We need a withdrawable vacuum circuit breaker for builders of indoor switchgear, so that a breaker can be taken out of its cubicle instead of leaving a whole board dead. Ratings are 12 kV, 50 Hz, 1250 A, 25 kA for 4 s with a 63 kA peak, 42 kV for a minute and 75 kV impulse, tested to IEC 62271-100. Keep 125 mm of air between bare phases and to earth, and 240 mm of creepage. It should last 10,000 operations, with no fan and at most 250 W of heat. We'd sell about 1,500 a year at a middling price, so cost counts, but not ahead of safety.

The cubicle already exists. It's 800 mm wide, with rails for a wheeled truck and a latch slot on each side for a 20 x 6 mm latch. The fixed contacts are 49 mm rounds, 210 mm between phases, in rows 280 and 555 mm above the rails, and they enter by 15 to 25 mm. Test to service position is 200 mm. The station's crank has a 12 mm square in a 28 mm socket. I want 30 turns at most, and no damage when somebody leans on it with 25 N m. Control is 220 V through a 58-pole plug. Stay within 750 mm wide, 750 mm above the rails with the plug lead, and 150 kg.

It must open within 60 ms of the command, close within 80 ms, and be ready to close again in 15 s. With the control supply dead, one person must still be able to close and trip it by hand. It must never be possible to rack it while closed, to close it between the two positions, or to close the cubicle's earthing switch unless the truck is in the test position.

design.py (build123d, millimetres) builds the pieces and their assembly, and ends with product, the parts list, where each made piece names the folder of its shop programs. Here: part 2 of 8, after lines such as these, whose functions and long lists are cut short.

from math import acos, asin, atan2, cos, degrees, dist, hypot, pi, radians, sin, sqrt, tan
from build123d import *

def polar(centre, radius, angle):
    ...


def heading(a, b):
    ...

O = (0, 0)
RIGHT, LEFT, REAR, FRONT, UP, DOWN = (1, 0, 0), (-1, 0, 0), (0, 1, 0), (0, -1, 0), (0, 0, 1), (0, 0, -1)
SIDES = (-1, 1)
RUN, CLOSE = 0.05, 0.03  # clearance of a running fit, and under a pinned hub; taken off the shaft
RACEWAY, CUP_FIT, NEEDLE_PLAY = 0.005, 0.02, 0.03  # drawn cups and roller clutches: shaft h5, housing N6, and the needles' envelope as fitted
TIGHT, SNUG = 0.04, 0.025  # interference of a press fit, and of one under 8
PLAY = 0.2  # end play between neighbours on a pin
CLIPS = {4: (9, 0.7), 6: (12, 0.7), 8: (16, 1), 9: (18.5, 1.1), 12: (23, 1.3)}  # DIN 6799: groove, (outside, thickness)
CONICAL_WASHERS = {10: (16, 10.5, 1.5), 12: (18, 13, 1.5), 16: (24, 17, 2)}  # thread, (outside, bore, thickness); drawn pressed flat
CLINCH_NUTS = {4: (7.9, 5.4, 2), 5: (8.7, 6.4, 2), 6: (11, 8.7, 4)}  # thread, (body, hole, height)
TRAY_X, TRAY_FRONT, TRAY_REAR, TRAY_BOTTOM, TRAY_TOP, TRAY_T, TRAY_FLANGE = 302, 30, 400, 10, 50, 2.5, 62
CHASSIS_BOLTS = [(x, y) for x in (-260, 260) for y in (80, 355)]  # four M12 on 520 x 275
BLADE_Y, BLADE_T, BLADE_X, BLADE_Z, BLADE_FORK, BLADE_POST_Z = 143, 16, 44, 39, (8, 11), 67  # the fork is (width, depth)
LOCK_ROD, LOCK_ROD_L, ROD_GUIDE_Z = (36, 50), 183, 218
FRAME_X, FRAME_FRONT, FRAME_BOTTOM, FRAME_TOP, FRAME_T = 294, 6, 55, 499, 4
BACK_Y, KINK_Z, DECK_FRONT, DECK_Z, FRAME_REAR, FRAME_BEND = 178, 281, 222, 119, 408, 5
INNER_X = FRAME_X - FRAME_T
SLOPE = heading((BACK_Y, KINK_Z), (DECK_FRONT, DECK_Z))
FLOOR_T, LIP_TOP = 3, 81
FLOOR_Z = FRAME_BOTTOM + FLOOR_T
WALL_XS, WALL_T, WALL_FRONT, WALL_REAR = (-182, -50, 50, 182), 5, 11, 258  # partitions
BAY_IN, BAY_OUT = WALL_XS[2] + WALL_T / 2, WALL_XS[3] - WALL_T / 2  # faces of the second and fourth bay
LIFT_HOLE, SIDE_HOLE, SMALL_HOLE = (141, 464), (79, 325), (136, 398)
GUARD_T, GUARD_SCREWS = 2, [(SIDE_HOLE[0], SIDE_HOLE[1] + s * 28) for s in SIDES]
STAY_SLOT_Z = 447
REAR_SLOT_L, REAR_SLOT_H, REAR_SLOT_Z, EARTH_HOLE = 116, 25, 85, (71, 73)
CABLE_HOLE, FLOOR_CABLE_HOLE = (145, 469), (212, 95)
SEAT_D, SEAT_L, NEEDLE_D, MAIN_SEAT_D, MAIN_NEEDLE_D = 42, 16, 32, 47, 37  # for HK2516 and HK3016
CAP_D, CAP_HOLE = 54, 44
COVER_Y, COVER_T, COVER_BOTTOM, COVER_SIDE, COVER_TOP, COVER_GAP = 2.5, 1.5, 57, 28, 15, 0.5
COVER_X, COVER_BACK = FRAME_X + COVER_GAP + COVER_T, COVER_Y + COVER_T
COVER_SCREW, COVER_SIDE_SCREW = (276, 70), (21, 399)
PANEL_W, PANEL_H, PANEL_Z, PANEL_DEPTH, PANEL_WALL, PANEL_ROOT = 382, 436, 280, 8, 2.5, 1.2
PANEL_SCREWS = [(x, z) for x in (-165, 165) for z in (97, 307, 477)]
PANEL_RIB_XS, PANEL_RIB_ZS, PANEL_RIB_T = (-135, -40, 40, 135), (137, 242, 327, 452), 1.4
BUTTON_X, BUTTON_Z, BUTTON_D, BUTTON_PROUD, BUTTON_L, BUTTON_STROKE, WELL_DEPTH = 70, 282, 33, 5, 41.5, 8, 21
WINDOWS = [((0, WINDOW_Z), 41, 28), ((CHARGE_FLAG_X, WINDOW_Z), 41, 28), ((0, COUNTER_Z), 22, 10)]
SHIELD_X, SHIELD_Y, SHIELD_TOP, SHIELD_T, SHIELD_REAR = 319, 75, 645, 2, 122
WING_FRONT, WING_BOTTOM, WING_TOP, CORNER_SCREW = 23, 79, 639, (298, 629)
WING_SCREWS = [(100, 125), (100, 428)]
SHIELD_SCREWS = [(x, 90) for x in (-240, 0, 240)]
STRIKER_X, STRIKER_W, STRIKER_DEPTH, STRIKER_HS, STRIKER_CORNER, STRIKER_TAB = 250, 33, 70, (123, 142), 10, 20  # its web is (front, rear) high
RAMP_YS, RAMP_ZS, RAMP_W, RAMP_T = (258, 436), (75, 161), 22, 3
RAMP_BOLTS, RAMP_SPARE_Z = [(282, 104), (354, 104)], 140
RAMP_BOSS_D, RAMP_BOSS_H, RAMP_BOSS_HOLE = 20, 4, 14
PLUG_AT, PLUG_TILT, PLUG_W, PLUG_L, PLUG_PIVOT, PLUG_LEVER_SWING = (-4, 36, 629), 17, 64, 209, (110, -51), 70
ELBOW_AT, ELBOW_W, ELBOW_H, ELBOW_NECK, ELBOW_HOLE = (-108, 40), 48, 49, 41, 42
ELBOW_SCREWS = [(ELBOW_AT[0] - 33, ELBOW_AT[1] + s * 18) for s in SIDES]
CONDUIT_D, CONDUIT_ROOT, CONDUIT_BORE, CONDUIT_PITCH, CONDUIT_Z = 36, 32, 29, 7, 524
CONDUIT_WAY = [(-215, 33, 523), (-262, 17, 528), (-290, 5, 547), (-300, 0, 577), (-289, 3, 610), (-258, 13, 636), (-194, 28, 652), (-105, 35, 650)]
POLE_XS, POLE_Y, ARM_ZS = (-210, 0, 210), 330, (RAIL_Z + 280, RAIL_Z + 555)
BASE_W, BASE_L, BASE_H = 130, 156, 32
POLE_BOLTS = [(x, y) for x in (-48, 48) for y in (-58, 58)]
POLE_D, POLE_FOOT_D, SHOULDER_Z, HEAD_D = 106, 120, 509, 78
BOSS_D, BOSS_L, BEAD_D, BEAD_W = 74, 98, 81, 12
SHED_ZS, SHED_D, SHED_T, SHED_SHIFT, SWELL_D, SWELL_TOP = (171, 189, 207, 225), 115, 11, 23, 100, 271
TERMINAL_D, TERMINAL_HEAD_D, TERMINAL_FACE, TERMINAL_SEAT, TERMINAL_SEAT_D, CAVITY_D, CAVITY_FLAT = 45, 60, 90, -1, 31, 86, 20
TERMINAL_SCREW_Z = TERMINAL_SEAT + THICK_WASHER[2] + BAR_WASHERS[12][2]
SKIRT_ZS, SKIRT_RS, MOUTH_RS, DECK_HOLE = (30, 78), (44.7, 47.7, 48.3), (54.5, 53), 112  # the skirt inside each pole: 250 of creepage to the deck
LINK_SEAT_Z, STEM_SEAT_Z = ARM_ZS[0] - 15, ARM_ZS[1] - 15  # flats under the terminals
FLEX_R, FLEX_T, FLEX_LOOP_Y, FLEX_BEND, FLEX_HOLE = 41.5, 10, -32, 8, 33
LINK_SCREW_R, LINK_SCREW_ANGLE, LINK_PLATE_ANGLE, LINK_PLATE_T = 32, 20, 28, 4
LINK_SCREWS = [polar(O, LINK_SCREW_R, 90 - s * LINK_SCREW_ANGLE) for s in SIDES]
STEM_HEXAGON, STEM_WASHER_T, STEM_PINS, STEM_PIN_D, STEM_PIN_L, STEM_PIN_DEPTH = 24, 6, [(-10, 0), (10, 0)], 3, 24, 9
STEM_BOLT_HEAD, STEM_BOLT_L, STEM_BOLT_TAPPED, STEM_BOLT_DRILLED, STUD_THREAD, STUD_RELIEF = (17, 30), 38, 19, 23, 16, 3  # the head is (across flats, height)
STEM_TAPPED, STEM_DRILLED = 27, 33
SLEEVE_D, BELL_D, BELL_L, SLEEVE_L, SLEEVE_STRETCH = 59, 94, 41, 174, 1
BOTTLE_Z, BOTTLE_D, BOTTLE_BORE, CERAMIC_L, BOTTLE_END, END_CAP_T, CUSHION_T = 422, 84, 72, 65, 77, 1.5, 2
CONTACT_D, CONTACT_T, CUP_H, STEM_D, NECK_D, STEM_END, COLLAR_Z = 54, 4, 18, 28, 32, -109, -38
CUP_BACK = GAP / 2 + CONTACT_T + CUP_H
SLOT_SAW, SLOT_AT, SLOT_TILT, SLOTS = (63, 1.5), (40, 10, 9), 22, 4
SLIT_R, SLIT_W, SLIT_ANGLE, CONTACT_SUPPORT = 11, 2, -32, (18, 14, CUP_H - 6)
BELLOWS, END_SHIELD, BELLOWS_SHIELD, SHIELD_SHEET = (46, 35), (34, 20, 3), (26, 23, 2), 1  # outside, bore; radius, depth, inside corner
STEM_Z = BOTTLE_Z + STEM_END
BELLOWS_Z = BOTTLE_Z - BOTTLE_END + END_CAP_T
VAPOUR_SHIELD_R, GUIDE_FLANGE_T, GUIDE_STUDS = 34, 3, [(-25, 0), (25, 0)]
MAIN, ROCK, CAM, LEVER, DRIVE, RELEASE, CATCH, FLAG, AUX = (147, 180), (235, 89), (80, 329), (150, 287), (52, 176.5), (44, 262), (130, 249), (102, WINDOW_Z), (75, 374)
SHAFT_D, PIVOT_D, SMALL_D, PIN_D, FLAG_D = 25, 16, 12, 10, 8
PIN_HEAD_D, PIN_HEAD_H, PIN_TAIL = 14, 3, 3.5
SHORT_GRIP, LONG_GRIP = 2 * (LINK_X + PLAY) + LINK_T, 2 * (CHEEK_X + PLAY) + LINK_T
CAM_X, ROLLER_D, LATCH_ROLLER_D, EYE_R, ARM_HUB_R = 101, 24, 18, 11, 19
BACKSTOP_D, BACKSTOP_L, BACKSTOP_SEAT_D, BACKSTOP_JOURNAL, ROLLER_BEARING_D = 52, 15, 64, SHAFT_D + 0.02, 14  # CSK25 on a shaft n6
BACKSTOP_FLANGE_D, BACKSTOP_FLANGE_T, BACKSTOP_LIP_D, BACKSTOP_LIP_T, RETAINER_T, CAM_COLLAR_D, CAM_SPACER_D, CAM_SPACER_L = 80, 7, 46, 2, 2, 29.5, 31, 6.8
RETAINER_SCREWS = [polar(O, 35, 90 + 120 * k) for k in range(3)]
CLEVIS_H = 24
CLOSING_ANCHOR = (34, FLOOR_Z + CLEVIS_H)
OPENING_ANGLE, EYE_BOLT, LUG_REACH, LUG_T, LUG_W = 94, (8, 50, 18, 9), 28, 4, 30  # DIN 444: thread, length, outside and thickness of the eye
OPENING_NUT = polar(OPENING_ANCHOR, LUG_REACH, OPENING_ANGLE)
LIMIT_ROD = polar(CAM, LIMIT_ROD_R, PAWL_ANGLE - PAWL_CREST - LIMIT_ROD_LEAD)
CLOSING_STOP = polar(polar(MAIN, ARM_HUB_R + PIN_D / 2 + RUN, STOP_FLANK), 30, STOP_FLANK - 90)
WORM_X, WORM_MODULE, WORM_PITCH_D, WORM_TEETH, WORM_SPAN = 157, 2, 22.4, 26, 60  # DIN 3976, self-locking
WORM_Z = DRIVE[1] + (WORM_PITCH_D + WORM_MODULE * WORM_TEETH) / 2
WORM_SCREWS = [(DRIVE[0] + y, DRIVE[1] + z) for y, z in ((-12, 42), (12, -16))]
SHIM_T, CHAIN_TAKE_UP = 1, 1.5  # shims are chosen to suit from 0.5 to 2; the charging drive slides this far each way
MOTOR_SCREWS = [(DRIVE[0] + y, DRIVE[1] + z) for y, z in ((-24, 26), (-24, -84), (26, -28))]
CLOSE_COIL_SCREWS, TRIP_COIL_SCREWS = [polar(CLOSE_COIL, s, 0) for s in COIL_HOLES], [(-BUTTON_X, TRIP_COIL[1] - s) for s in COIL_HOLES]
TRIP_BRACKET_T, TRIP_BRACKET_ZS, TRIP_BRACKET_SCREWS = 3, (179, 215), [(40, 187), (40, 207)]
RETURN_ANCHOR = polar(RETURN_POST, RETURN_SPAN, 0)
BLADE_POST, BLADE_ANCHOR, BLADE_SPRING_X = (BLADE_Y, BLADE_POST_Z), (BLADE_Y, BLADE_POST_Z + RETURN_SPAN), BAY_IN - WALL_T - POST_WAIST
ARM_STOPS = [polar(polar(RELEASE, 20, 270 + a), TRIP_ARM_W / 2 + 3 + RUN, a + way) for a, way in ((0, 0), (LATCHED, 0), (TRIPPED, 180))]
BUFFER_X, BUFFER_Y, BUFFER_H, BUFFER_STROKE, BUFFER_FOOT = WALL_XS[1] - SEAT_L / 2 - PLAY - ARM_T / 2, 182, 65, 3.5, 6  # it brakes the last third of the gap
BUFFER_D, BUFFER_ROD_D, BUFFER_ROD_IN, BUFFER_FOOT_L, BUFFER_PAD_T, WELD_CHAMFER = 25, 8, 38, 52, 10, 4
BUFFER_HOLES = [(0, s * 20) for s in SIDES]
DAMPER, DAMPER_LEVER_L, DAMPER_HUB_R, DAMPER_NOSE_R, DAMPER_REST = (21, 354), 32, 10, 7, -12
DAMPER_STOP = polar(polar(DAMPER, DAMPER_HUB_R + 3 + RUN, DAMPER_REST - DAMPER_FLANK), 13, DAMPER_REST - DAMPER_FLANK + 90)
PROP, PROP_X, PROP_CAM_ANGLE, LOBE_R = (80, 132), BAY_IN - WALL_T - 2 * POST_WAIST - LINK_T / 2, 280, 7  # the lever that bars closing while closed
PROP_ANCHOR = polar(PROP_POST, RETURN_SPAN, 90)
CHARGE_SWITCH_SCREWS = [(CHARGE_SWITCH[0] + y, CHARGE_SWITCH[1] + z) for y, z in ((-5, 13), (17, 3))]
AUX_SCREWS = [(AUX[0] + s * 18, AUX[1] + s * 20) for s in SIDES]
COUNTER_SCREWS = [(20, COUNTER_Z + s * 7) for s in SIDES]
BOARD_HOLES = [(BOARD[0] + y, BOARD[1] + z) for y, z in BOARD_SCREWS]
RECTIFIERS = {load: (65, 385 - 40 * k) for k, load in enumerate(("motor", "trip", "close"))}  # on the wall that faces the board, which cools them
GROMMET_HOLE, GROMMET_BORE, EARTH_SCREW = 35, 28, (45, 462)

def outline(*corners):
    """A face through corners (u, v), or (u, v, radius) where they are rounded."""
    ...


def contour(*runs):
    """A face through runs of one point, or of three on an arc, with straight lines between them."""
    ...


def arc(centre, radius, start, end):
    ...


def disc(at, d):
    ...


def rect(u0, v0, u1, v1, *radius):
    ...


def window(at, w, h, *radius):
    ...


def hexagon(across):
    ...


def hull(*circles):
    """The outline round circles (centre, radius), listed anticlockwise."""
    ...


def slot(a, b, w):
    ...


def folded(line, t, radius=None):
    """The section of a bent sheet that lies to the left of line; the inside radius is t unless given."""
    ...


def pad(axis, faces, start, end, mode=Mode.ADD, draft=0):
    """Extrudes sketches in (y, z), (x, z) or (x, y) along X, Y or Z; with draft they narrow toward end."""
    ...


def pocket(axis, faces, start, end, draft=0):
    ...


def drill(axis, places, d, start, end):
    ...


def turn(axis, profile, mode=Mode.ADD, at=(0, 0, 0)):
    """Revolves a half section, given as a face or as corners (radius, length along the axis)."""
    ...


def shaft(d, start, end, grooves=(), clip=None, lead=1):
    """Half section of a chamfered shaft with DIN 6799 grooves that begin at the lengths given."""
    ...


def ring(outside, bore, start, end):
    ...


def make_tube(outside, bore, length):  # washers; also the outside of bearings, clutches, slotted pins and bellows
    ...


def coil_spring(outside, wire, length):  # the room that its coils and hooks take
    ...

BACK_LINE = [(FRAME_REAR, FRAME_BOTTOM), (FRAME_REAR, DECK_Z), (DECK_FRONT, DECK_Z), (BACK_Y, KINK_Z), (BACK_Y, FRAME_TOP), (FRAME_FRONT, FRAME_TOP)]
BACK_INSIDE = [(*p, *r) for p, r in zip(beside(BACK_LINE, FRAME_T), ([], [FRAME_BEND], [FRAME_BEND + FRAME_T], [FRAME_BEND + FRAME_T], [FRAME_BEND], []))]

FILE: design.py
DECK_BOLTS = [(x + u, POLE_Y + v) for x in POLE_XS for u, v in POLE_BOLTS]


def make_back_plate():
    """Roof, back, slope, pole deck and rear wall in one fold."""
    reach = (REAR_SLOT_L - REAR_SLOT_H) / 2
    with BuildPart() as part:
        pad("X", folded(BACK_LINE, FRAME_T, FRAME_BEND), -FRAME_X, FRAME_X)
        pocket("Y", [slot((x - reach, REAR_SLOT_Z), (x + reach, REAR_SLOT_Z), REAR_SLOT_H) for x in POLE_XS] + [disc(EARTH_HOLE, 12)], FRAME_REAR - FRAME_T, FRAME_REAR)
        pocket("Y", [slot((x, STAY_SLOT_Z - 3), (x, STAY_SLOT_Z + 3), 11) for x in POLE_XS], BACK_Y - FRAME_T, BACK_Y)
        drill("Z", [(x, POLE_Y) for x in POLE_XS], DECK_HOLE, DECK_Z - FRAME_T, DECK_Z)
        drill("Z", DECK_BOLTS, 11, DECK_Z - FRAME_T, DECK_Z)
        drill("Z", [ELBOW_AT], ELBOW_HOLE, FRAME_TOP - FRAME_T, FRAME_TOP)
        drill("Z", ELBOW_SCREWS, 4.5, FRAME_TOP - FRAME_T, FRAME_TOP)
        drill("Z", SHIELD_SCREWS, CLINCH_NUTS[6][1], FRAME_TOP - FRAME_T, FRAME_TOP)
    return part.part


def side_plate(*holes):
    with BuildPart() as part:
        pad("X", outline(*BACK_INSIDE, (FRAME_FRONT, FRAME_BOTTOM)), 0, FRAME_T)
        pocket("X", [disc(LIFT_HOLE, 34), disc(SIDE_HOLE, 38), disc(MAIN, CAP_HOLE), disc(ROCK, PIVOT_D), disc((POLE_Y, ROCK[1]), 28), *holes], 0, FRAME_T)
        drill("X", RAMP_BOLTS, RAMP_BOSS_HOLE, 0, FRAME_T)
        drill("X", [COVER_SIDE_SCREW, *WING_SCREWS], 4, 0, FRAME_T)  # M4
    return part.part


def make_right_side_plate():
    return side_plate(disc(SMALL_HOLE, 8), *[disc(at, 4) for at in GUARD_SCREWS])


def make_left_side_plate():  # M4 holes for the board, and the way in for the small shafts
    return side_plate(*[disc(at, 4) for at in BOARD_HOLES], disc(RELEASE, 14), *[disc(at, PIVOT_D + 1) for at in (CATCH, LEVER)], disc(FLAG, FLAG_D + 1))


def make_side_guard():
    """Keeps a finger in the side plate's hole from the spring crank."""
    with BuildPart() as part:
        pad("X", window(SIDE_HOLE, 48, 70, 5), -GUARD_T, 0)
        drill("X", GUARD_SCREWS, 4.5, -GUARD_T, 0)
    return part.part


def make_floor():
    with BuildPart() as part:
        pad("X", folded([(COVER_BACK, LIP_TOP), (COVER_BACK, FRAME_BOTTOM), (FRAME_REAR - FRAME_T, FRAME_BOTTOM)], FLOOR_T), -INNER_X, INNER_X)
        drill("Y", [(s * COVER_SCREW[0], COVER_SCREW[1]) for s in SIDES], CLINCH_NUTS[6][1], COVER_BACK, COVER_BACK + FLOOR_T)
        drill("Z", CHASSIS_BOLTS + DECK_BOLTS, 20, FRAME_BOTTOM, FLOOR_Z)  # seats of the pads, and the key's way to the pole bolts
        pocket("Z", [rect(x - 32, 165, x + 32, 375, 8) for x in POLE_XS] + [window((s * 110, 325), 70, 120, 8) for s in SIDES], FRAME_BOTTOM, FLOOR_Z)  # hand holes
        pocket("Z", [window((0, BLADE_Y + 3), 2 * BLADE_X + 5, 52, 2), disc(LOCK_ROD, 7), disc(FLOOR_CABLE_HOLE, GROMMET_HOLE)], FRAME_BOTTOM, FLOOR_Z)
    return part.part


def drive_slots(places, w):
    """The charging drive slides in them to set the chain's slack."""
    return [slot(*[polar(at, s * CHAIN_TAKE_UP, heading(DRIVE, CAM)) for s in SIDES], w) for at in places]


def partition(holes, slots=(), notched=False):
    """A wall between two bays; holes lists (places, diameter) beyond those that all four have."""
    under_deck, roof = DECK_Z - FRAME_T, FRAME_TOP - FRAME_T
    holes = [([MAIN], MAIN_SEAT_D), ([ROCK], PIVOT_D), ([RELEASE], 14), ([CABLE_HOLE], GROMMET_HOLE), *holes]
    with BuildPart() as part:
        pad("X", outline((WALL_REAR, FLOOR_Z), (WALL_REAR, under_deck), *BACK_INSIDE[2:5], (WALL_FRONT, roof), (WALL_FRONT, FLOOR_Z)), -WALL_T / 2, WALL_T / 2)
        pocket("X", [*[disc(at, d) for places, d in holes for at in places], *slots], -WALL_T / 2, WALL_T / 2)
        if notched:
            pocket("X", window((WALL_FRONT, BUTTON_Z), 20, 28, 3), -WALL_T / 2, WALL_T / 2)  # room for the button's well
    return part.part


def make_partition_a():
    return partition([([CATCH], PIVOT_D + 2), ([LEVER], PIVOT_D + 1), ([FLAG], FLAG_D + 1), (ARM_STOPS[1:], 6), ([RETURN_ANCHOR], 4), ([EARTH_SCREW, *RECTIFIERS.values()], 5)])


def make_partition_b():
    return partition([([CATCH], PIVOT_D + 2), ([LEVER], PIVOT_D + 1), ([FLAG], FLAG_D + 2), ([CLOSING_STOP], PIN_D), (AUX_SCREWS, 4.5), (COUNTER_SCREWS, 4), (TRIP_BRACKET_SCREWS, 5),
                      ([CLOSING_ANCHOR], PIN_HEAD_D + 2), ([BLADE_ANCHOR], 4)], notched=True)


def make_partition_c():
    return partition([([CAM], SEAT_D), ([LEVER], PIVOT_D), ([FLAG], FLAG_D + 1), (CLOSE_COIL_SCREWS, 4.5), ([(LOCK_ROD[1], ROD_GUIDE_Z)], 8),
                      ([PROP], PIN_D), ([PROP_ANCHOR, BLADE_ANCHOR], 4)], drive_slots(MOTOR_SCREWS, 7.5), notched=True)


def make_partition_d():
    return partition([([CAM], BACKSTOP_SEAT_D), ([LEVER], PIVOT_D), ([FLAG], FLAG_D + 2), ([LIMIT_ROD, DAMPER], PIN_D), (CHARGE_SWITCH_SCREWS, 3), ([ARM_STOPS[0], DAMPER_STOP], 6),
                      ([RETURN_ANCHOR], 4), ([CLOSING_ANCHOR], PIN_HEAD_D + 2)], drive_slots(WORM_SCREWS, 5.5))


def needle_seat(outside, cup):
    with BuildPart() as part:
        turn("X", ring(outside, cup - CUP_FIT, -SEAT_L / 2, SEAT_L / 2))
        chamfer(part.edges().filter_by(GeomType.CIRCLE), 0.5)
    return part.part


def make_bearing_seat():
    return needle_seat(SEAT_D, NEEDLE_D)


def make_main_seat():
    return needle_seat(MAIN_SEAT_D, MAIN_NEEDLE_D)


def make_backstop_seat():
    """Welded with its flange against the wall. The clutch bearing, between its lip and the retainer, locates the cam shaft and keeps it from swinging back."""
    half, bore, lip, r, rim = BACKSTOP_L / 2, (BACKSTOP_D - CUP_FIT) / 2, BACKSTOP_LIP_D / 2, BACKSTOP_SEAT_D / 2, BACKSTOP_FLANGE_D / 2
    start, wall = -half - BACKSTOP_LIP_T, half - BACKSTOP_FLANGE_T
    with BuildPart() as part:
        turn("X", [(lip, start), (r - 0.5, start), (r, start + 0.5), (r, wall), (rim, wall), (rim, half - 0.5), (rim - 0.5, half), (bore + 0.5, half), (bore, half - 0.5), (bore, -half), (lip, -half)])
        drill("X", RETAINER_SCREWS, 4, wall, half)  # M4
    return part.part


def make_backstop_retainer():
    with BuildPart() as part:
        turn("X", ring(BACKSTOP_FLANGE_D, BACKSTOP_LIP_D, 0, RETAINER_T))
        drill("X", RETAINER_SCREWS, 4.5, 0, RETAINER_T)
    return part.part


def make_backstop_spacer():
    """Between the spring crank and the clutch bearing, which it keeps against the cam shaft's collar."""
    return make_tube(CAM_SPACER_D, SHAFT_D + PLAY, CAM_SPACER_L)


def buffer_foot(t):
    pad("Z", window(O, BUFFER_D + 1, BUFFER_FOOT_L, 5), 0, t)
    drill("Z", BUFFER_HOLES, 5.5, 0, t)


def make_buffer_pad():
    """Bridges a bay. Its edges are welded to the plate under it and to both walls, which take the blow; the origin is under the buffer."""
    with BuildPart() as part:
        pad("Z", rect(-BAY_OUT - BUFFER_X, -BUFFER_FOOT_L / 2, -BAY_IN - BUFFER_X, BUFFER_FOOT_L / 2), 0, BUFFER_PAD_T)
        chamfer(part.edges().filter_by(Axis.Y).group_by(Axis.Z)[-1], WELD_CHAMFER)  # welded full and dressed flush, since the buffer stands close to the wall
        drill("Z", BUFFER_HOLES, 5, 0, BUFFER_PAD_T)  # M5
    return part.part


def make_buffer_shim():
    """Sets the open stop, and with it the contact gap."""
    with BuildPart() as part:
        buffer_foot(SHIM_T)
    return part.part


def make_frame_pad():
    high = FRAME_BOTTOM - TRAY_TOP
    with BuildPart() as part:
        turn("Z", [(6, 0), (15, 0), (15, high), (10, high), (10, 17), (6, 17)])  # M12
    return part.part


def make_ramp_boss():
    r, spigot = RAMP_BOSS_D / 2, (RAMP_BOSS_HOLE - PLAY) / 2
    with BuildPart() as part:
        turn("Z", [(4, -FRAME_T), (spigot, -FRAME_T), (spigot, 0), (r, 0), (r, RAMP_BOSS_H - 0.5), (r - 0.5, RAMP_BOSS_H), (4, RAMP_BOSS_H)])  # M8
    return part.part


def make_spring_clevis():
    half = LONG_GRIP / 2 - PLAY
    with BuildPart() as part:
        pad("Y", folded([(-half, CLEVIS_H + EYE_R), (-half, 0), (half, 0), (half, CLEVIS_H + EYE_R)], FLOOR_T), -EYE_R, EYE_R)
        pad("X", contour([(-EYE_R, 0)], [(EYE_R, 0)], arc((0, CLEVIS_H), EYE_R, 0, 180)), -half, half, Mode.INTERSECT)
        drill("X", [(0, CLEVIS_H)], PIN_D + 0.2, -half, half)
    return part.part


def make_spring_lug():
    """Welded to the slope; the nut on its top sets an opening spring's pull, and so the opening speed."""
    lean, kink = SLOPE - OPENING_ANGLE + 90, BACK_INSIDE[3][:2]
    heel = (dist(kink, OPENING_NUT) * sin(radians(heading(kink, OPENING_NUT) - SLOPE)) / sin(radians(lean)), 0)
    with BuildPart() as part:
        pad("X", folded([polar(heel, 30, lean), heel, (-10, 0)], LUG_T), -LUG_W / 2, LUG_W / 2)
        fillet(part.edges().filter_by(Axis.Z).group_by(Axis.Y)[0], 5)
        drill("Z", [O], 9, -LUG_T, 0)
    return part.part


# ---------------------------------------------------------------- covers and fittings

BUTTONS = [(s * BUTTON_X, BUTTON_Z) for s in SIDES]
CORNER_SCREWS = [(s * CORNER_SCREW[0], CORNER_SCREW[1]) for s in SIDES]


def make_front_cover():
    x, top, bend = COVER_X, FRAME_TOP + COVER_T, 2 * COVER_T
    with BuildPart() as part:
        pad("Z", folded([(-x, COVER_SIDE), (-x, COVER_Y), (x, COVER_Y), (x, COVER_SIDE)], COVER_T), COVER_BOTTOM, top - bend)
        pad("X", folded([(COVER_TOP, top), (COVER_Y, top), (COVER_Y, COVER_BOTTOM)], COVER_T), -x + bend + 1, x - bend - 1)
        pocket("Y", [window(at, w + 2, h + 2, 2) for at, w, h in WINDOWS], COVER_Y, COVER_BACK)
        drill("Y", [*BUTTONS, (WORM_X, WORM_Z)], 42, COVER_Y, COVER_BACK)
        drill("Y", PANEL_SCREWS, 3, COVER_Y, COVER_BACK)
        drill("Y", [(s * COVER_SCREW[0], COVER_SCREW[1]) for s in SIDES], 6.6, COVER_Y, COVER_BACK)
        drill("X", [COVER_SIDE_SCREW], 4.5, -x, x)
    return part.part


def make_panel():
    wall, centre = PANEL_WALL, (0, PANEL_Z)
    with BuildPart() as part:
        pad("Y", window(centre, PANEL_W, PANEL_H, 5), PANEL_DEPTH, 0, draft=3)
        fillet(part.faces().sort_by(Axis.Y)[0].edges(), PANEL_ROOT + wall)
        pocket("Y", window(centre, PANEL_W - 2 * wall, PANEL_H - 2 * wall, 2.5), PANEL_DEPTH, wall, draft=3)
        pocket("Y", window(centre, PANEL_W - 18, PANEL_H - 18, 2), 0, 0.4)  # bed of the label
        pad("Y", [window(at, w + 4, h + 4, 3) for at, w, h in WINDOWS], wall, PANEL_DEPTH, draft=1)
        pad("Y", [disc(at, BUTTON_D + 6) for at in BUTTONS], wall, WELL_DEPTH + wall, draft=1)
        fillet(part.edges().group_by(Axis.Y)[-1], PANEL_ROOT + wall)
        pad("Y", disc((WORM_X, WORM_Z), 36), wall, WELL_DEPTH, draft=1)
        fillet(part.edges().filter_by_position(Axis.Y, wall - 0.01, wall + 0.01), PANEL_ROOT)
        pad("Y", [disc(at, 7) for at in PANEL_SCREWS], wall, PANEL_DEPTH, draft=1)
        pad("Y", [window((x, PANEL_Z), PANEL_RIB_T, PANEL_H - 1.5 * wall) for x in PANEL_RIB_XS], wall, PANEL_DEPTH - 0.5, draft=1)
        pad("Y", [window((0, z), PANEL_W - 1.5 * wall, PANEL_RIB_T) for z in PANEL_RIB_ZS], wall, PANEL_DEPTH - 0.5, draft=1)
        pocket("Y", [window(at, w, h, 1.5) for at, w, h in WINDOWS], 0, PANEL_DEPTH, draft=1)
        pocket("Y", disc((WORM_X, WORM_Z), 32), 0, WELL_DEPTH, draft=1)
        pocket("Y", [disc(at, BUTTON_D + 1.5) for at in BUTTONS], 0, WELL_DEPTH, draft=1)
        fillet(part.edges(Select.LAST).group_by(Axis.Y)[-1], PANEL_ROOT)
        drill("Y", BUTTONS, 8.3, WELL_DEPTH, WELL_DEPTH + wall)
        drill("Y", PANEL_SCREWS, 2, wall, PANEL_DEPTH)
    return part.part


BUTTON_CLIP = BUTTON_PROUD + WELL_DEPTH + PANEL_WALL
BUTTON_WALL, BUTTON_RIM = 1.9, 1
BUTTON_SPRING, BUTTON_SPRING_L = (13, 1), BUTTON_PROUD + WELL_DEPTH - BUTTON_WALL
PUSH_ROD_D, BUTTON_BOSS, KNURL_D, KNURL_L, KNURL_TAPER = 8, 14, 6, 10, 0.01


def make_button():
    r, skirt, bore = BUTTON_D / 2, BUTTON_PROUD + WELL_DEPTH - BUTTON_STROKE, KNURL_D / 2 - TIGHT
    with BuildPart() as part:
        turn("Y", [(0, 0), (r - 0.3, 0, 2.5), (r, skirt, BUTTON_RIM), (r - 1.6, skirt), (r - 2.2, BUTTON_WALL, 0.6), (bore + 1.3, BUTTON_WALL, 0.4), (bore + 1.2, BUTTON_BOSS),
                   (bore, BUTTON_BOSS), (bore - KNURL_TAPER * (BUTTON_BOSS - BUTTON_WALL), BUTTON_WALL), (0, BUTTON_WALL)])
    return part.part


def make_push_rod():
    """Its knurled end is pressed into the button."""
    r, seat = PUSH_ROD_D / 2, BUTTON_BOSS - KNURL_L
    with BuildPart() as part:
        turn("Y", [(0, seat), (KNURL_D / 2 - 0.5, seat), (KNURL_D / 2 - KNURL_TAPER * (KNURL_L - 1), seat + 1), (KNURL_D / 2, BUTTON_BOSS), (r, BUTTON_BOSS), (r, BUTTON_L, 2.2), (0, BUTTON_L)])
        turn("Y", ring(PUSH_ROD_D, 6, BUTTON_CLIP, BUTTON_CLIP + CLIPS[6][1] + 0.05), Mode.SUBTRACT)
    return part.part


def make_button_spring():
    return coil_spring(*BUTTON_SPRING, BUTTON_SPRING_L)


def make_shield():
    """Closes the cubicle's opening above the frame."""
    t, x, face = SHIELD_T, SHIELD_X - 2 * SHIELD_T - 0.5, SHIELD_Y - SHIELD_T
    with BuildPart() as part:
        pad("X", folded([(SHIELD_REAR, SHIELD_TOP), (face, SHIELD_TOP), (face, FRAME_TOP), (SHIELD_Y + 25, FRAME_TOP)], t), -x, x)
        pocket("Y", [rect(s * INNER_X, FRAME_TOP, s * x, FRAME_TOP + 2 * t + 1) for s in SIDES], face, SHIELD_REAR)
        drill("Y", CORNER_SCREWS, 5.5, face, SHIELD_Y)
        drill("Z", SHIELD_SCREWS, 6.6, FRAME_TOP, FRAME_TOP + t)
    return part.part


def make_right_wing():
    """Closes the opening beside the frame; two tabs lie on the side plate, and its head behind the shield."""
    t, back, tab = SHIELD_T, SHIELD_Y + SHIELD_T, WING_SCREWS[0][0] + 10
    with BuildPart() as part:
        pad("Z", folded([(SHIELD_X, WING_FRONT), (SHIELD_X, back), (FRAME_X + 0.5, back)], t), WING_BOTTOM, WING_TOP)
        pad("Y", rect(CORNER_SCREW[0] - 12, FRAME_TOP + 12, CORNER_SCREW[0], WING_TOP), SHIELD_Y, back)
        for _, z in WING_SCREWS:
            pocket("Y", rect(FRAME_X, z - 15, FRAME_X + 2 * t + 1, z + 15), SHIELD_Y, back)
            pad("Z", folded([(FRAME_X, tab), (FRAME_X, SHIELD_Y), (FRAME_X + 10, SHIELD_Y)], t), z - 12, z + 12)
        drill("X", WING_SCREWS, 4.5, FRAME_X, FRAME_X + t)
        drill("Y", [CORNER_SCREW], CLINCH_NUTS[5][1], SHIELD_Y, back)
    return part.part


def mirrored(right):
    with BuildPart() as part:
        add(right)
        mirror(about=Plane.YZ, mode=Mode.REPLACE)
    return part.part


def make_left_wing():
    return mirrored(make_right_wing())


def make_plug_striker():
    """An upright web with a top flange; it works the cubicle's lock on the control plug as the truck moves in."""
    t, (front, rear) = SHIELD_T, STRIKER_HS
    with BuildPart() as part:
        pad("Y", folded([(STRIKER_W, 0), (0, 0), (0, -rear)], t), -STRIKER_DEPTH, -2 * t)
        pad("Z", folded([(-STRIKER_TAB, -t), (0, -t), (0, -STRIKER_DEPTH)], t), -rear, -2 * t - 1)  # welded to the shield
        pad("Y", rect(2 * t + 1, -t, STRIKER_W, 0), -2 * t, -0.5)
        pocket("X", outline((-STRIKER_DEPTH, -front), (-STRIKER_DEPTH, -rear), (-5 * t, -rear)), 0, t)
        fillet(part.edges().filter_by(Axis.Z).sort_by_distance((STRIKER_W, -STRIKER_DEPTH, 0))[0], STRIKER_CORNER)
        round_corners([(-STRIKER_DEPTH, -front)], 2 * t)
    return part.part


def make_right_ramp():
    """Channel that takes the roller of the cubicle's shutter lever."""
    (front, rear), (low, high), t = RAMP_YS, RAMP_ZS, RAMP_T
    with BuildPart() as part:
        pad("Y", folded([(RAMP_W, high), (0, high), (0, low), (RAMP_W, low)], t), front, rear)
        for z, flare, length in ((high - t, 50, 23), (low, -15, 20)):
            root = (rear + 8, z)
            pad("X", folded([(rear, z), root, polar(root, length, flare)], t), 2 * t, RAMP_W)
            way = Vector(0, *polar(O, 1, flare))
            tip = part.faces().sort_by_distance(Vector(RAMP_W / 2 + t, *polar(root, t / 2, flare + 90)) + way * length)[0]
            fillet(tip.edges().sort_by(SortBy.LENGTH)[:2], 7.5)
        drill("X", RAMP_BOLTS + [(y, RAMP_SPARE_Z) for y, _ in RAMP_BOLTS], 9, 0, t)
    return part.part


def make_left_ramp():
    return mirrored(make_right_ramp())


def make_side_cap():
    with BuildPart() as part:
        turn("Z", [(0, 2), (CAP_D / 2, 2, 1.5), (CAP_D / 2, 0), (CAP_HOLE / 2, 0), (CAP_HOLE / 2, -FRAME_T), (CAP_HOLE / 2 + 0.5, -FRAME_T), (CAP_HOLE / 2 - 0.5, -7), (CAP_HOLE / 2 - 1.5, -7), (CAP_HOLE / 2 - 1.5, 0), (0, 0)])
    return part.part


def conduit_socket(mouth):
    """Two ribs deep along +x, with a keeper that snaps into the groove between them."""
    r, pitch = CONDUIT_D / 2, CONDUIT_PITCH
    turn("X", [(0, 0), (r, 0), (r, pitch - 1.2), (r - 0.5, pitch - 0.6), (r - 0.5, pitch + 1), (r, pitch + 1), (r, 2 * pitch), (0, 2 * pitch)], Mode.SUBTRACT, mouth)


def make_elbow():
    r, axis_z = ELBOW_W / 2, CONDUIT_Z - FRAME_TOP
    with BuildPart() as part:
        pad("Z", contour([(-ELBOW_NECK, -r)], arc(O, r, -90, 90), [(-ELBOW_NECK, r)]), 0, ELBOW_H)
        fillet(part.faces().sort_by(Axis.Z)[-1].edges().sort_by(Axis.X)[1:], 19)
        conduit_socket((-ELBOW_NECK, 0, axis_z))
        drill("X", [(0, axis_z)], CONDUIT_BORE, -ELBOW_NECK, 0)
        drill("Z", [O], ELBOW_HOLE - 4, 0, axis_z + 15)
        turn("Z", [(ELBOW_HOLE / 2 - 2, 0), (ELBOW_HOLE / 2 - PLAY, 0), (ELBOW_HOLE / 2 - PLAY, -FRAME_T), (ELBOW_HOLE / 2 - 2, -FRAME_T, 1.5)])  # lines the roof's hole
        drill("Z", [(x - ELBOW_AT[0], y - ELBOW_AT[1]) for x, y in ELBOW_SCREWS], 4, 0, 9.5)  # M4
        for s in SIDES:
            pocket("Y", window((-ELBOW_NECK + 8, axis_z + 2), 8, 3), s * r, s * (r - 2))  # slots of the conduit's keeper
    return part.part


def make_conduit():
    """Corrugated tube from the elbow to the plug."""
    start = Vector(ELBOW_AT[0] - ELBOW_NECK + 2 * CONDUIT_PITCH, ELBOW_AT[1], CONDUIT_Z)
    way = Vector(cos(radians(PLUG_TILT)), 0, -sin(radians(PLUG_TILT)))
    end = Vector(PLUG_AT) + way * 12
    a, b = start + Vector(LEFT) * 22, end - way * 22
    path = Wire([Edge.make_line(start, a), Edge.make_spline([a, *map(Vector, CONDUIT_WAY), b], [Vector(LEFT), way], scale=False), Edge.make_line(b, end)])
    ribs = round(path.length / CONDUIT_PITCH)
    stations = [((k + f) / ribs, d) for k in range(ribs) for f, d in ((0, CONDUIT_ROOT), (0.25, CONDUIT_D), (0.75, CONDUIT_D))] + [(1, CONDUIT_ROOT)]

    def hoop(s, d):
        along = path.tangent_at(s)
        return Wire.make_circle(d / 2, Plane(path.position_at(s), Vector(REAR) - along * along.Y, along))

    with BuildPart() as part:
        add(Solid.make_loft([hoop(s, d) for s, d in stations], ruled=True), clean=False)
        add(Solid.make_loft([hoop(k / 40, CONDUIT_BORE) for k in range(41)], ruled=True), clean=False, mode=Mode.SUBTRACT)
    return part.part


PLUG_RIM, PLUG_SKIRT, PLUG_HEEL, PLUG_LEDGE, PLUG_WALL, PLUG_CORNER = -60, -32, 22, 2, 4, 8
PLUG_NECK, PLUG_TOPS, PLUG_SHOULDER, PLUG_DRAFT, PLUG_CLAMP = 13, (23, 16), 9, 2, (50, 42)  # its top is (at the neck, at the end) high
STIRRUP_R, STIRRUP_T, STIRRUP_TOP, STIRRUP_GRIP, STIRRUP_BEND, STIRRUP_RELIEF, STIRRUP_DETENT = 30, 3, 77, (52, 83), 7, 1.2, (-3, 28)
PLUG_PLACE = Pos(PLUG_AT) * Rot(0, PLUG_TILT, 0)
PLUG_LEVER_PLACE = PLUG_PLACE * Pos(PLUG_PIVOT[0], 0, PLUG_PIVOT[1])
PLUG_LEVER_AT = PLUG_LEVER_PLACE.position


def plug_plan(inset):
    return rect(PLUG_HEEL + inset, inset - PLUG_W / 2, PLUG_L - inset, PLUG_W / 2 - inset, PLUG_CORNER - inset)


def make_plug_hood():
    """A drafted shell with a crowned back and round shoulders, on a skirt that goes over the socket."""
    half, end, (neck, tail), foot = PLUG_W / 2 - PLUG_LEDGE, PLUG_L - PLUG_LEDGE, PLUG_TOPS, PLUG_SKIRT - 10
    with BuildPart() as part:
        pad("Y", contour([(PLUG_NECK, neck), (PLUG_L / 2, (neck + tail) / 2 + 1.5), (end - 3, tail)], [(end, foot)], [(PLUG_HEEL + 18, foot), (PLUG_HEEL, PLUG_SKIRT + 2), (PLUG_NECK, -10)]), -half, half)
        draft(part.faces().filter_by(Axis.Y), Plane.XY.offset(PLUG_SKIRT), PLUG_DRAFT)
        fillet([edge for edge in part.edges() if edge.center().Z > tail and abs(edge.center().Y) > 1], PLUG_SHOULDER)
        fillet([edge for edge in part.edges() if edge.center().X > end - 6 and edge.center().Z > foot + 1], 3)
        with BuildPart() as skirt:
            pad("Z", plug_plan(0), PLUG_RIM, PLUG_SKIRT)
            fillet(skirt.edges().group_by(Axis.Z)[-1], PLUG_LEDGE - 0.2)
            fillet(skirt.edges().group_by(Axis.Z)[0], 1.5)
        with BuildPart() as clamp:
            pad("X", window(O, *PLUG_CLAMP, 10), -2, PLUG_HEEL)
            fillet(clamp.edges().group_by(Axis.X)[0], 1.5)
        pad("Y", disc(PLUG_PIVOT, 10), -PLUG_W / 2 - STIRRUP_T, PLUG_W / 2 + STIRRUP_T)
        pocket("Y", outline((17, neck - 5), (PLUG_L - 22, tail - 5), (PLUG_L - 22, PLUG_SKIRT), (PLUG_HEEL + 6, PLUG_SKIRT), (17, -16)), -half + 5, half - 5)
        pocket("Z", plug_plan(PLUG_WALL), PLUG_RIM, PLUG_SKIRT)
        pocket("X", rect(-23, -23, 23, tail - 5, 5), PLUG_L, PLUG_L - 18, draft=PLUG_DRAFT)  # second, blind cable entry
        conduit_socket((-2, 0, 0))
        drill("X", [O], CONDUIT_BORE, 12, 18)
        for s in SIDES:
            drill("Y", [PLUG_PIVOT], 7, s * (PLUG_W / 2 + STIRRUP_T), s * half)
            pocket("Y", [window((5, z), 9, 3, 1) for z in (-7, 7)], s * PLUG_CLAMP[0] / 2, s * (PLUG_CLAMP[0] / 2 - 3))  # slots of the conduit's keeper
        drill("Z", [(6, s * 16) for s in SIDES], 5, 16, neck)
    return part.part


PLUG_PIN_XS, PLUG_PIN_D = (40, 196), 6

def make_plug_insert():  # 58 sockets and two guide pins
    face = PLUG_RIM + 10
    with BuildPart() as part:
        pad("Z", plug_plan(PLUG_WALL), face, PLUG_SKIRT)
        drill("Z", [(118 + 9.5 * (k - (n - 1) / 2), y) for n, y in ((15, -15), (14, -5), (14, 5), (15, 15)) for k in range(n)], 4, face, face + 12)
        for x in PLUG_PIN_XS:
            turn("Z", [(0, face), (PLUG_PIN_D / 2, face), (PLUG_PIN_D / 2, PLUG_RIM, 2.5), (0, PLUG_RIM)], at=(x, 0, 0))
    return part.part


def make_plug_lever():
    """Stirrup that draws the plug into its socket: a track inside each cheek takes the socket's stud."""
    inner, r, top, (rear, front) = PLUG_W / 2 + 0.5, STIRRUP_R, STIRRUP_TOP, STIRRUP_GRIP
    outer = inner + STIRRUP_T
    with BuildPart() as part:
        pad("Y", outline((-r, -r, r), (r, -r, r), (r, 18, 12), (front + 1, 63, 6), (front, top + 1), (rear + 1, top + 1), (rear - 12, 62, 25), (-r, 35, 12)), -outer, outer)
        pad("X", folded([(outer, -r), (outer, top), (-outer, top), (-outer, -r)], STIRRUP_T, STIRRUP_BEND - STIRRUP_T), -r, front + 1, Mode.INTERSECT)
        fillet([part.edges().sort_by_distance((0, s * outer, -r))[0] for s in SIDES], STIRRUP_RELIEF)  # runs round the whole rim
        for s in SIDES:
            pad("Y", slot((4 - r, -3), (-9, -9), 4), s * outer, s * (outer + STIRRUP_RELIEF), draft=40)
            turn("Y", [(2, 0), (3, s * STIRRUP_RELIEF, 1), (7.5, s * STIRRUP_RELIEF, 1.5), (9, 0)], at=(STIRRUP_DETENT[0], s * outer, STIRRUP_DETENT[1]))
            pocket("Y", contour([polar(O, r + 3, 190), polar(O, 26, 230), polar(O, 22, 280)], [polar(O, 15, 280), polar(O, 19, 230), polar(O, r + 1, 175)]), s * inner, s * (inner + 2))
        drill("Y", [O], 10.2, -outer, outer)
    return part.part


# ---------------------------------------------------------------- pole

def insert_section():
    return [(0, 0), (9, 0), (9, 9), (7.5, 9), (7.5, 14), (9, 14), (9, 24, 2), (0, 24)]


def terminal_bar(start, flat_end, head_d, z=0):
    """A terminal without its holes: a round bar whose head has a flat underneath."""
    step = [(head_d / 2, flat_end - 1, 4), (TERMINAL_D / 2, flat_end - 1, 0.8)] if head_d > TERMINAL_D else []
    with BuildPart(mode=Mode.PRIVATE) as part:
        turn("Y", [(0, start), (head_d / 2, start, 3), *step, (TERMINAL_D / 2, TERMINAL_FACE), (0, TERMINAL_FACE)], at=(0, 0, z))
        pocket("X", rect(start, z - TERMINAL_D, flat_end, z + LINK_SEAT_Z - ARM_ZS[0]), -TERMINAL_D, TERMINAL_D)
    return part.part


UPPER_BAR, LOWER_BAR = (-21, 20, TERMINAL_D), (CAVITY_FLAT, CAVITY_D / 2 + 1, TERMINAL_HEAD_D)


def bolted_terminal(z=0):
    """The upper terminal with its washers and the screw's head, as the resin finds it."""
    bar, seat = terminal_bar(*UPPER_BAR, z), z + TERMINAL_SCREW_Z
    with BuildPart(mode=Mode.PRIVATE) as part:
        add(bar)
        turn("Z", [(9, seat), (TERMINAL_SEAT_D / 2, seat), (TERMINAL_SEAT_D / 2, z + TERMINAL_D), (0, z + TERMINAL_D), (0, seat + 12), (9, seat + 12)], Mode.SUBTRACT)
    return part.part


def make_pole_body():
    """Epoxy cast round interrupter and terminals; z = 0 is the deck."""
    low, high, shoulder = ARM_ZS[0] - DECK_Z, ARM_ZS[1] - DECK_Z, SHOULDER_Z - DECK_Z
    floor, roof = BOTTLE_Z - BOTTLE_END - DECK_Z, BOTTLE_Z + BOTTLE_END + CUSHION_T - DECK_Z
    seat, bottle = LINK_SEAT_Z - DECK_Z, BOTTLE_D / 2 + CUSHION_T
    bars = [terminal_bar(*LOWER_BAR, low), bolted_terminal(high)]
    (lip, root), (bore, tip, shank), (mouth, groove) = SKIRT_ZS, SKIRT_RS, MOUTH_RS
    with BuildPart() as cavity:
        turn("Z", [(0, 0), (mouth, 0), (groove, root, 2), (shank, root, 2), (tip, lip, 1.2), (bore, lip, 1.2), (CAVITY_D / 2, floor - 18), (35, floor - 10), (34.5, floor), (0, floor)])
        pocket("Z", rect(-CAVITY_D, CAVITY_FLAT, CAVITY_D, CAVITY_D), seat, floor)
    with BuildPart() as part:
        pad("Z", window(O, BASE_W, BASE_L, 7), 0, BASE_H)
        fillet(part.faces().sort_by(Axis.Z)[-1].edges(), 3)
        turn("Z", [(0, BASE_H), (POLE_FOOT_D / 2 + 4.5, BASE_H), (POLE_FOOT_D / 2, BASE_H, 4), (POLE_D / 2, shoulder, 8), (HEAD_D / 2, shoulder, 5),
                   (HEAD_D / 2, high + HEAD_D / 2 + 1, HEAD_D / 2 - 3), (0, high + HEAD_D / 2 + 1)])
        turn("Z", [(0, 0), (SWELL_D / 2, 0), (SWELL_D / 2, SWELL_TOP - DECK_Z, 14), (0, SWELL_TOP - DECK_Z)], at=(0, SHED_SHIFT, 0))
        for z in SHED_ZS:
            z -= DECK_Z
            turn("Z", [(0, z - SHED_T / 2), (SHED_D / 2, z - SHED_T / 2, 5), (SHED_D / 2, z + SHED_T / 2, 5), (0, z + SHED_T / 2)], at=(0, SHED_SHIFT, 0))
        bead = [(BOSS_D / 2, BOSS_L - BEAD_W), (BEAD_D / 2, BOSS_L - BEAD_W, 3), (BEAD_D / 2, BOSS_L, 4), (0, BOSS_L)]
        turn("Y", [(0, 0), (BOSS_D / 2, 0), *bead], at=(0, 0, high))
        turn("Y", [(0, 20), (BOSS_D / 2 + 12, 20), (BOSS_D / 2, 72, 60), *bead], at=(0, 0, low))
        drill("Y", [(0, low), (0, high)], SLEEVE_D + 1, TERMINAL_FACE, BOSS_L)
        turn("Z", [(0, floor), (bottle, floor), (bottle, roof, 5), (NECK_D / 2, roof), (NECK_D / 2, high), (0, high)], Mode.SUBTRACT)
        add([cavity.part, *bars], mode=Mode.SUBTRACT)
        for at in POLE_BOLTS:
            turn("Z", insert_section(), Mode.SUBTRACT, (*at, 0))
    return part.part


def make_pole_insert():
    with BuildPart() as part:
        turn("Z", insert_section())
        drill("Z", [O], 10, 0, 15)  # M10
        drill("Z", [O], 8.5, 15, 19)
    return part.part


def make_upper_terminal():
    with BuildPart() as part:
        add(terminal_bar(*UPPER_BAR))
        drill("Z", [O], 13, -TERMINAL_D, TERMINAL_D)
        drill("Z", [O], TERMINAL_SEAT_D, TERMINAL_SEAT, TERMINAL_D)
        drill("Y", [O], 16, TERMINAL_FACE - 28, TERMINAL_FACE)  # M16
        drill("Y", [O], 14, TERMINAL_FACE - 34, TERMINAL_FACE)
    return part.part


def make_lower_terminal():
    flat = LINK_SEAT_Z - ARM_ZS[0]
    with BuildPart() as part:
        add(terminal_bar(*LOWER_BAR))
        drill("Z", LINK_SCREWS, 8, flat, flat + 18)  # M8
        drill("Z", LINK_SCREWS, 6.8, flat, flat + 22)
        drill("Y", [O], 16, TERMINAL_FACE - 28, TERMINAL_FACE)  # M16
        drill("Y", [O], 14, TERMINAL_FACE - 34, TERMINAL_FACE)
    return part.part


CERAMIC_END, END_CAP_R = SHIELD_SHEET / 2 + CERAMIC_L, 40
END_CAP = (END_CAP_R, BOTTLE_END - CERAMIC_END, 3)


def make_cushion():
    r, top = BOTTLE_D / 2, BOTTLE_END + CUSHION_T
    with BuildPart() as part:
        turn("Z", [(END_CAP_R, -BOTTLE_END), (r + CUSHION_T, -BOTTLE_END), (r + CUSHION_T, top, 5), (NECK_D / 2, top), (NECK_D / 2, BOTTLE_END),
                   (END_CAP_R, BOTTLE_END, 3 + END_CAP_T), (END_CAP_R, CERAMIC_END), (r, CERAMIC_END), (r, -CERAMIC_END), (END_CAP_R, -CERAMIC_END)])
    return part.part


def make_ceramic():
    return make_tube(BOTTLE_D, BOTTLE_BORE, CERAMIC_L)


def make_shield_flange():
    """Lies between the ceramics; the vapour shield is brazed into its collar."""
    bore, r, t = VAPOUR_SHIELD_R, BOTTLE_D / 2, SHIELD_SHEET
    with BuildPart() as part:
        turn("Z", [(bore, 0), (r, 0), (r, t), (bore + 1.4, t, 0.5), (bore + 1.4, 5), (bore, 5)])
    return part.part


def make_vapour_shield():
    with BuildPart() as part:
        turn("Z", folded([(30.5, -44), (30.5, -38), (VAPOUR_SHIELD_R, -28), (VAPOUR_SHIELD_R, 28), (30.5, 38), (30.5, 44)], SHIELD_SHEET, 4))
    return part.part


def drawn_cup(radius, depth, corner, t, hole, top=0):
    """Open downward, with a hole in its bottom."""
    with BuildPart() as part:
        turn("Z", folded([(radius, top - depth), (radius, top), (hole / 2, top)], t, corner))
    return part.part


def make_end_cap():
    return drawn_cup(*END_CAP, END_CAP_T, NECK_D)


def make_end_shield():
    return drawn_cup(*END_SHIELD, SHIELD_SHEET, 52)


def make_bellows():
    return make_tube(*BELLOWS, BOTTLE_Z + COLLAR_Z - BELLOWS_Z)


def make_bellows_shield():
    return drawn_cup(*BELLOWS_SHIELD, SHIELD_SHEET, STEM_D, SHIELD_SHEET)


def make_contact_disc():
    """Its slits carry on the cup's slots, and break the eddy currents."""
    r = CONTACT_D / 2
    with BuildPart() as part:
        turn("Z", [(0, 1), (8, 1), (9, 0), (r, 0, 2), (r, CONTACT_T), (0, CONTACT_T)])
        pocket("Z", [Rot(0, 0, SLIT_ANGLE + 360 * k / SLOTS) * slot((SLIT_R + SLIT_W / 2, 0), (CONTACT_D, 0), SLIT_W) for k in range(SLOTS)], 0, CONTACT_T)
    return part.part


def make_contact_cup():
    """Its slanted slots overlap and lead the current round the axis, which makes an axial field of 6 mT to the kA."""
    r = CONTACT_D / 2
    with BuildPart() as part:
        turn("Z", [(r - 7, 0), (r, 0), (r, CUP_H, 2), (10, CUP_H), (10, CUP_H - 6), (r - 7, CUP_H - 6)])
        with Locations(*[Rot(0, 0, 360 * k / SLOTS) * Pos(SLOT_AT) * Rot(SLOT_TILT, 0, 0) for k in range(SLOTS)]):
            Cylinder(SLOT_SAW[0] / 2, SLOT_SAW[1], mode=Mode.SUBTRACT)
    return part.part


def make_contact_support():
    """Stands between stem and disc, so that the slotted cup doesn't bear the contact force."""
    outside, bore, length = CONTACT_SUPPORT
    with BuildPart() as part:
        turn("Z", ring(outside, bore, 0, length))
        drill("X", [(0, length / 2)], 3, -outside, outside)  # vent
    return part.part


def make_fixed_stem():
    under, top = BOTTLE_END - END_CAP_T, STEM_SEAT_Z - BOTTLE_Z
    with BuildPart() as part:
        turn("Z", [(0, CUP_BACK - 6), (10, CUP_BACK - 6), (10, CUP_BACK), (STEM_D / 2, CUP_BACK), (STEM_D / 2, under - 3), (20, under - 3), (20, under),
                   (NECK_D / 2, under), (NECK_D / 2, top), (0, top)])
        drill("Z", [O], 12, top - STEM_TAPPED, top)  # M12
        drill("Z", [O], 10.2, top - STEM_DRILLED, top)
    return part.part


STEM_FLAT, STEM_FLAT_END = 12.5, -58  # keys the stem in its bush against handling; the stem bolt's torque is held at the stem washer


def make_moving_stem():
    r, hole = (STEM_D - RUN) / 2, STEM_PIN_D / 2 + RUN
    with BuildPart() as part:
        turn("Z", [(0, STEM_END), (r, STEM_END), (r, COLLAR_Z), (23, COLLAR_Z), (23, COLLAR_Z + 3), (STEM_D / 2, COLLAR_Z + 3), (STEM_D / 2, -CUP_BACK),
                   (10, -CUP_BACK), (10, 6 - CUP_BACK), (0, 6 - CUP_BACK)])
        pocket("Z", rect(STEM_FLAT, -r, STEM_D, r), STEM_END, STEM_FLAT_END)
        drill("Z", [O], 12, STEM_END, STEM_END + 23)  # M12
        drill("Z", [O], 10.2, STEM_END, STEM_END + 29)
        for at in STEM_PINS:
            turn("Z", [O, (hole, 0), (hole, STEM_PIN_DEPTH), (0, STEM_PIN_DEPTH + hole * tan(radians(20)))], Mode.SUBTRACT, (*at, STEM_END))
    return part.part


def make_guide_bush():
    """Two studs on the end cap hold its ears."""
    r, t = NECK_D / 2 - 0.1, GUIDE_FLANGE_T
    with BuildPart() as part:
        pad("Z", hull((GUIDE_STUDS[0], 6), ((0, -0.5), 18.5), (GUIDE_STUDS[1], 6), ((0, 0.5), 18.5)), -t, 0, draft=1)
        turn("Z", [(0, 0), (r, 0), (r - 0.3, 16), (0, 16)])
        turn("Z", disc((r + 0.8, 0), 1.6), Mode.SUBTRACT)
        pocket("Z", disc(O, STEM_D + 0.6) - rect(STEM_FLAT + 0.35, -STEM_D, STEM_D, STEM_D), -t, 16, draft=0.6)
        for at in GUIDE_STUDS:
            turn("Z", [(0, -t), (1.7, -t), (1.75, -1.6), (2.6, -0.9), (2.7, 0), (0, 0)], Mode.SUBTRACT, (*at, 0))
    return part.part


def make_flexible_link():
    """Copper foils, welded solid and silvered at both ends, 500 mm2 all along; z = 0 is its seat on the terminal."""
    top = STEM_Z - LINK_SEAT_Z
    with BuildPart() as part:
        pad("X", folded([(16, top), (FLEX_LOOP_Y, top), (FLEX_LOOP_Y, -FLEX_T), (FLEX_R, -FLEX_T)], FLEX_T, FLEX_BEND), -FLEX_R - 1, FLEX_R + 1)
        pad("Z", disc(O, 2 * FLEX_R), -FLEX_T, top, Mode.INTERSECT)
        pocket("Z", [outline((s * 20, 16), (s * 31, -24), (s * FLEX_R, -24), (s * FLEX_R, 16)) for s in SIDES], FLEX_BEND, top)
        drill("Z", [O], 12.5, top - FLEX_T, top)
        drill("Z", STEM_PINS, STEM_PIN_D + 0.5, top - FLEX_T, top)
        drill("Z", [O], FLEX_HOLE, -FLEX_T, 0)
        drill("Z", LINK_SCREWS, 8.5, -FLEX_T, 0)
    return part.part


def make_link_plate():
    """Spreads the two screws' 28 kN over the link's soft copper, at 37 MPa."""
    half, (first, last) = FLEX_R - LINK_SCREW_R, [90 + s * LINK_PLATE_ANGLE for s in SIDES]
    with BuildPart() as part:
        pad("Z", contour(arc(O, FLEX_R, first, last), arc(polar(O, LINK_SCREW_R, last), half, last, last + 180), arc(O, LINK_SCREW_R - half, last, first),
                         arc(polar(O, LINK_SCREW_R, first), half, first - 180, first)), -LINK_PLATE_T, 0)
        drill("Z", LINK_SCREWS, 8.5, -LINK_PLATE_T, 0)
    return part.part


def make_stem_washer():
    """Pinned through the link to the moving stem. A box spanner holds it while the stem bolt is torqued through the spanner's bore, so that the bellows is not twisted."""
    with BuildPart() as part:
        pad("Z", hexagon(STEM_HEXAGON), 0, STEM_WASHER_T)
        drill("Z", [O], 12.5, 0, STEM_WASHER_T)
        drill("Z", STEM_PINS, STEM_PIN_D, 0, STEM_WASHER_T)
    return part.part


def make_stem_pin():  # ISO 2338 m6
    with BuildPart() as part:
        turn("Z", shaft(STEM_PIN_D, 0, STEM_PIN_L, lead=0.3))
    return part.part


STEM_WASHER_Z = STEM_Z - FLEX_T - STEM_WASHER_T
STEM_BOLT_Z = STEM_WASHER_Z - CONICAL_WASHERS[12][2]


def make_stem_bolt():
    """Clamps the link to the moving stem, and is torqued with a socket before the push stud is screwed into its head by hand."""
    across, high = STEM_BOLT_HEAD
    with BuildPart() as part:
        pad("Z", hexagon(across), -high, 0)
        turn("Z", shaft(12, -1, STEM_BOLT_L))  # M12
        drill("Z", [O], 12, -high, STEM_BOLT_TAPPED - high)  # M12
        drill("Z", [O], 10.2, -high, STEM_BOLT_DRILLED - high)
    return part.part


def rod_insert_section():
    return [(0, 0), (10, 0), (10, 10), (8.5, 10), (8.5, 16), (10, 16), (10, 30, 5), (0, 30)]
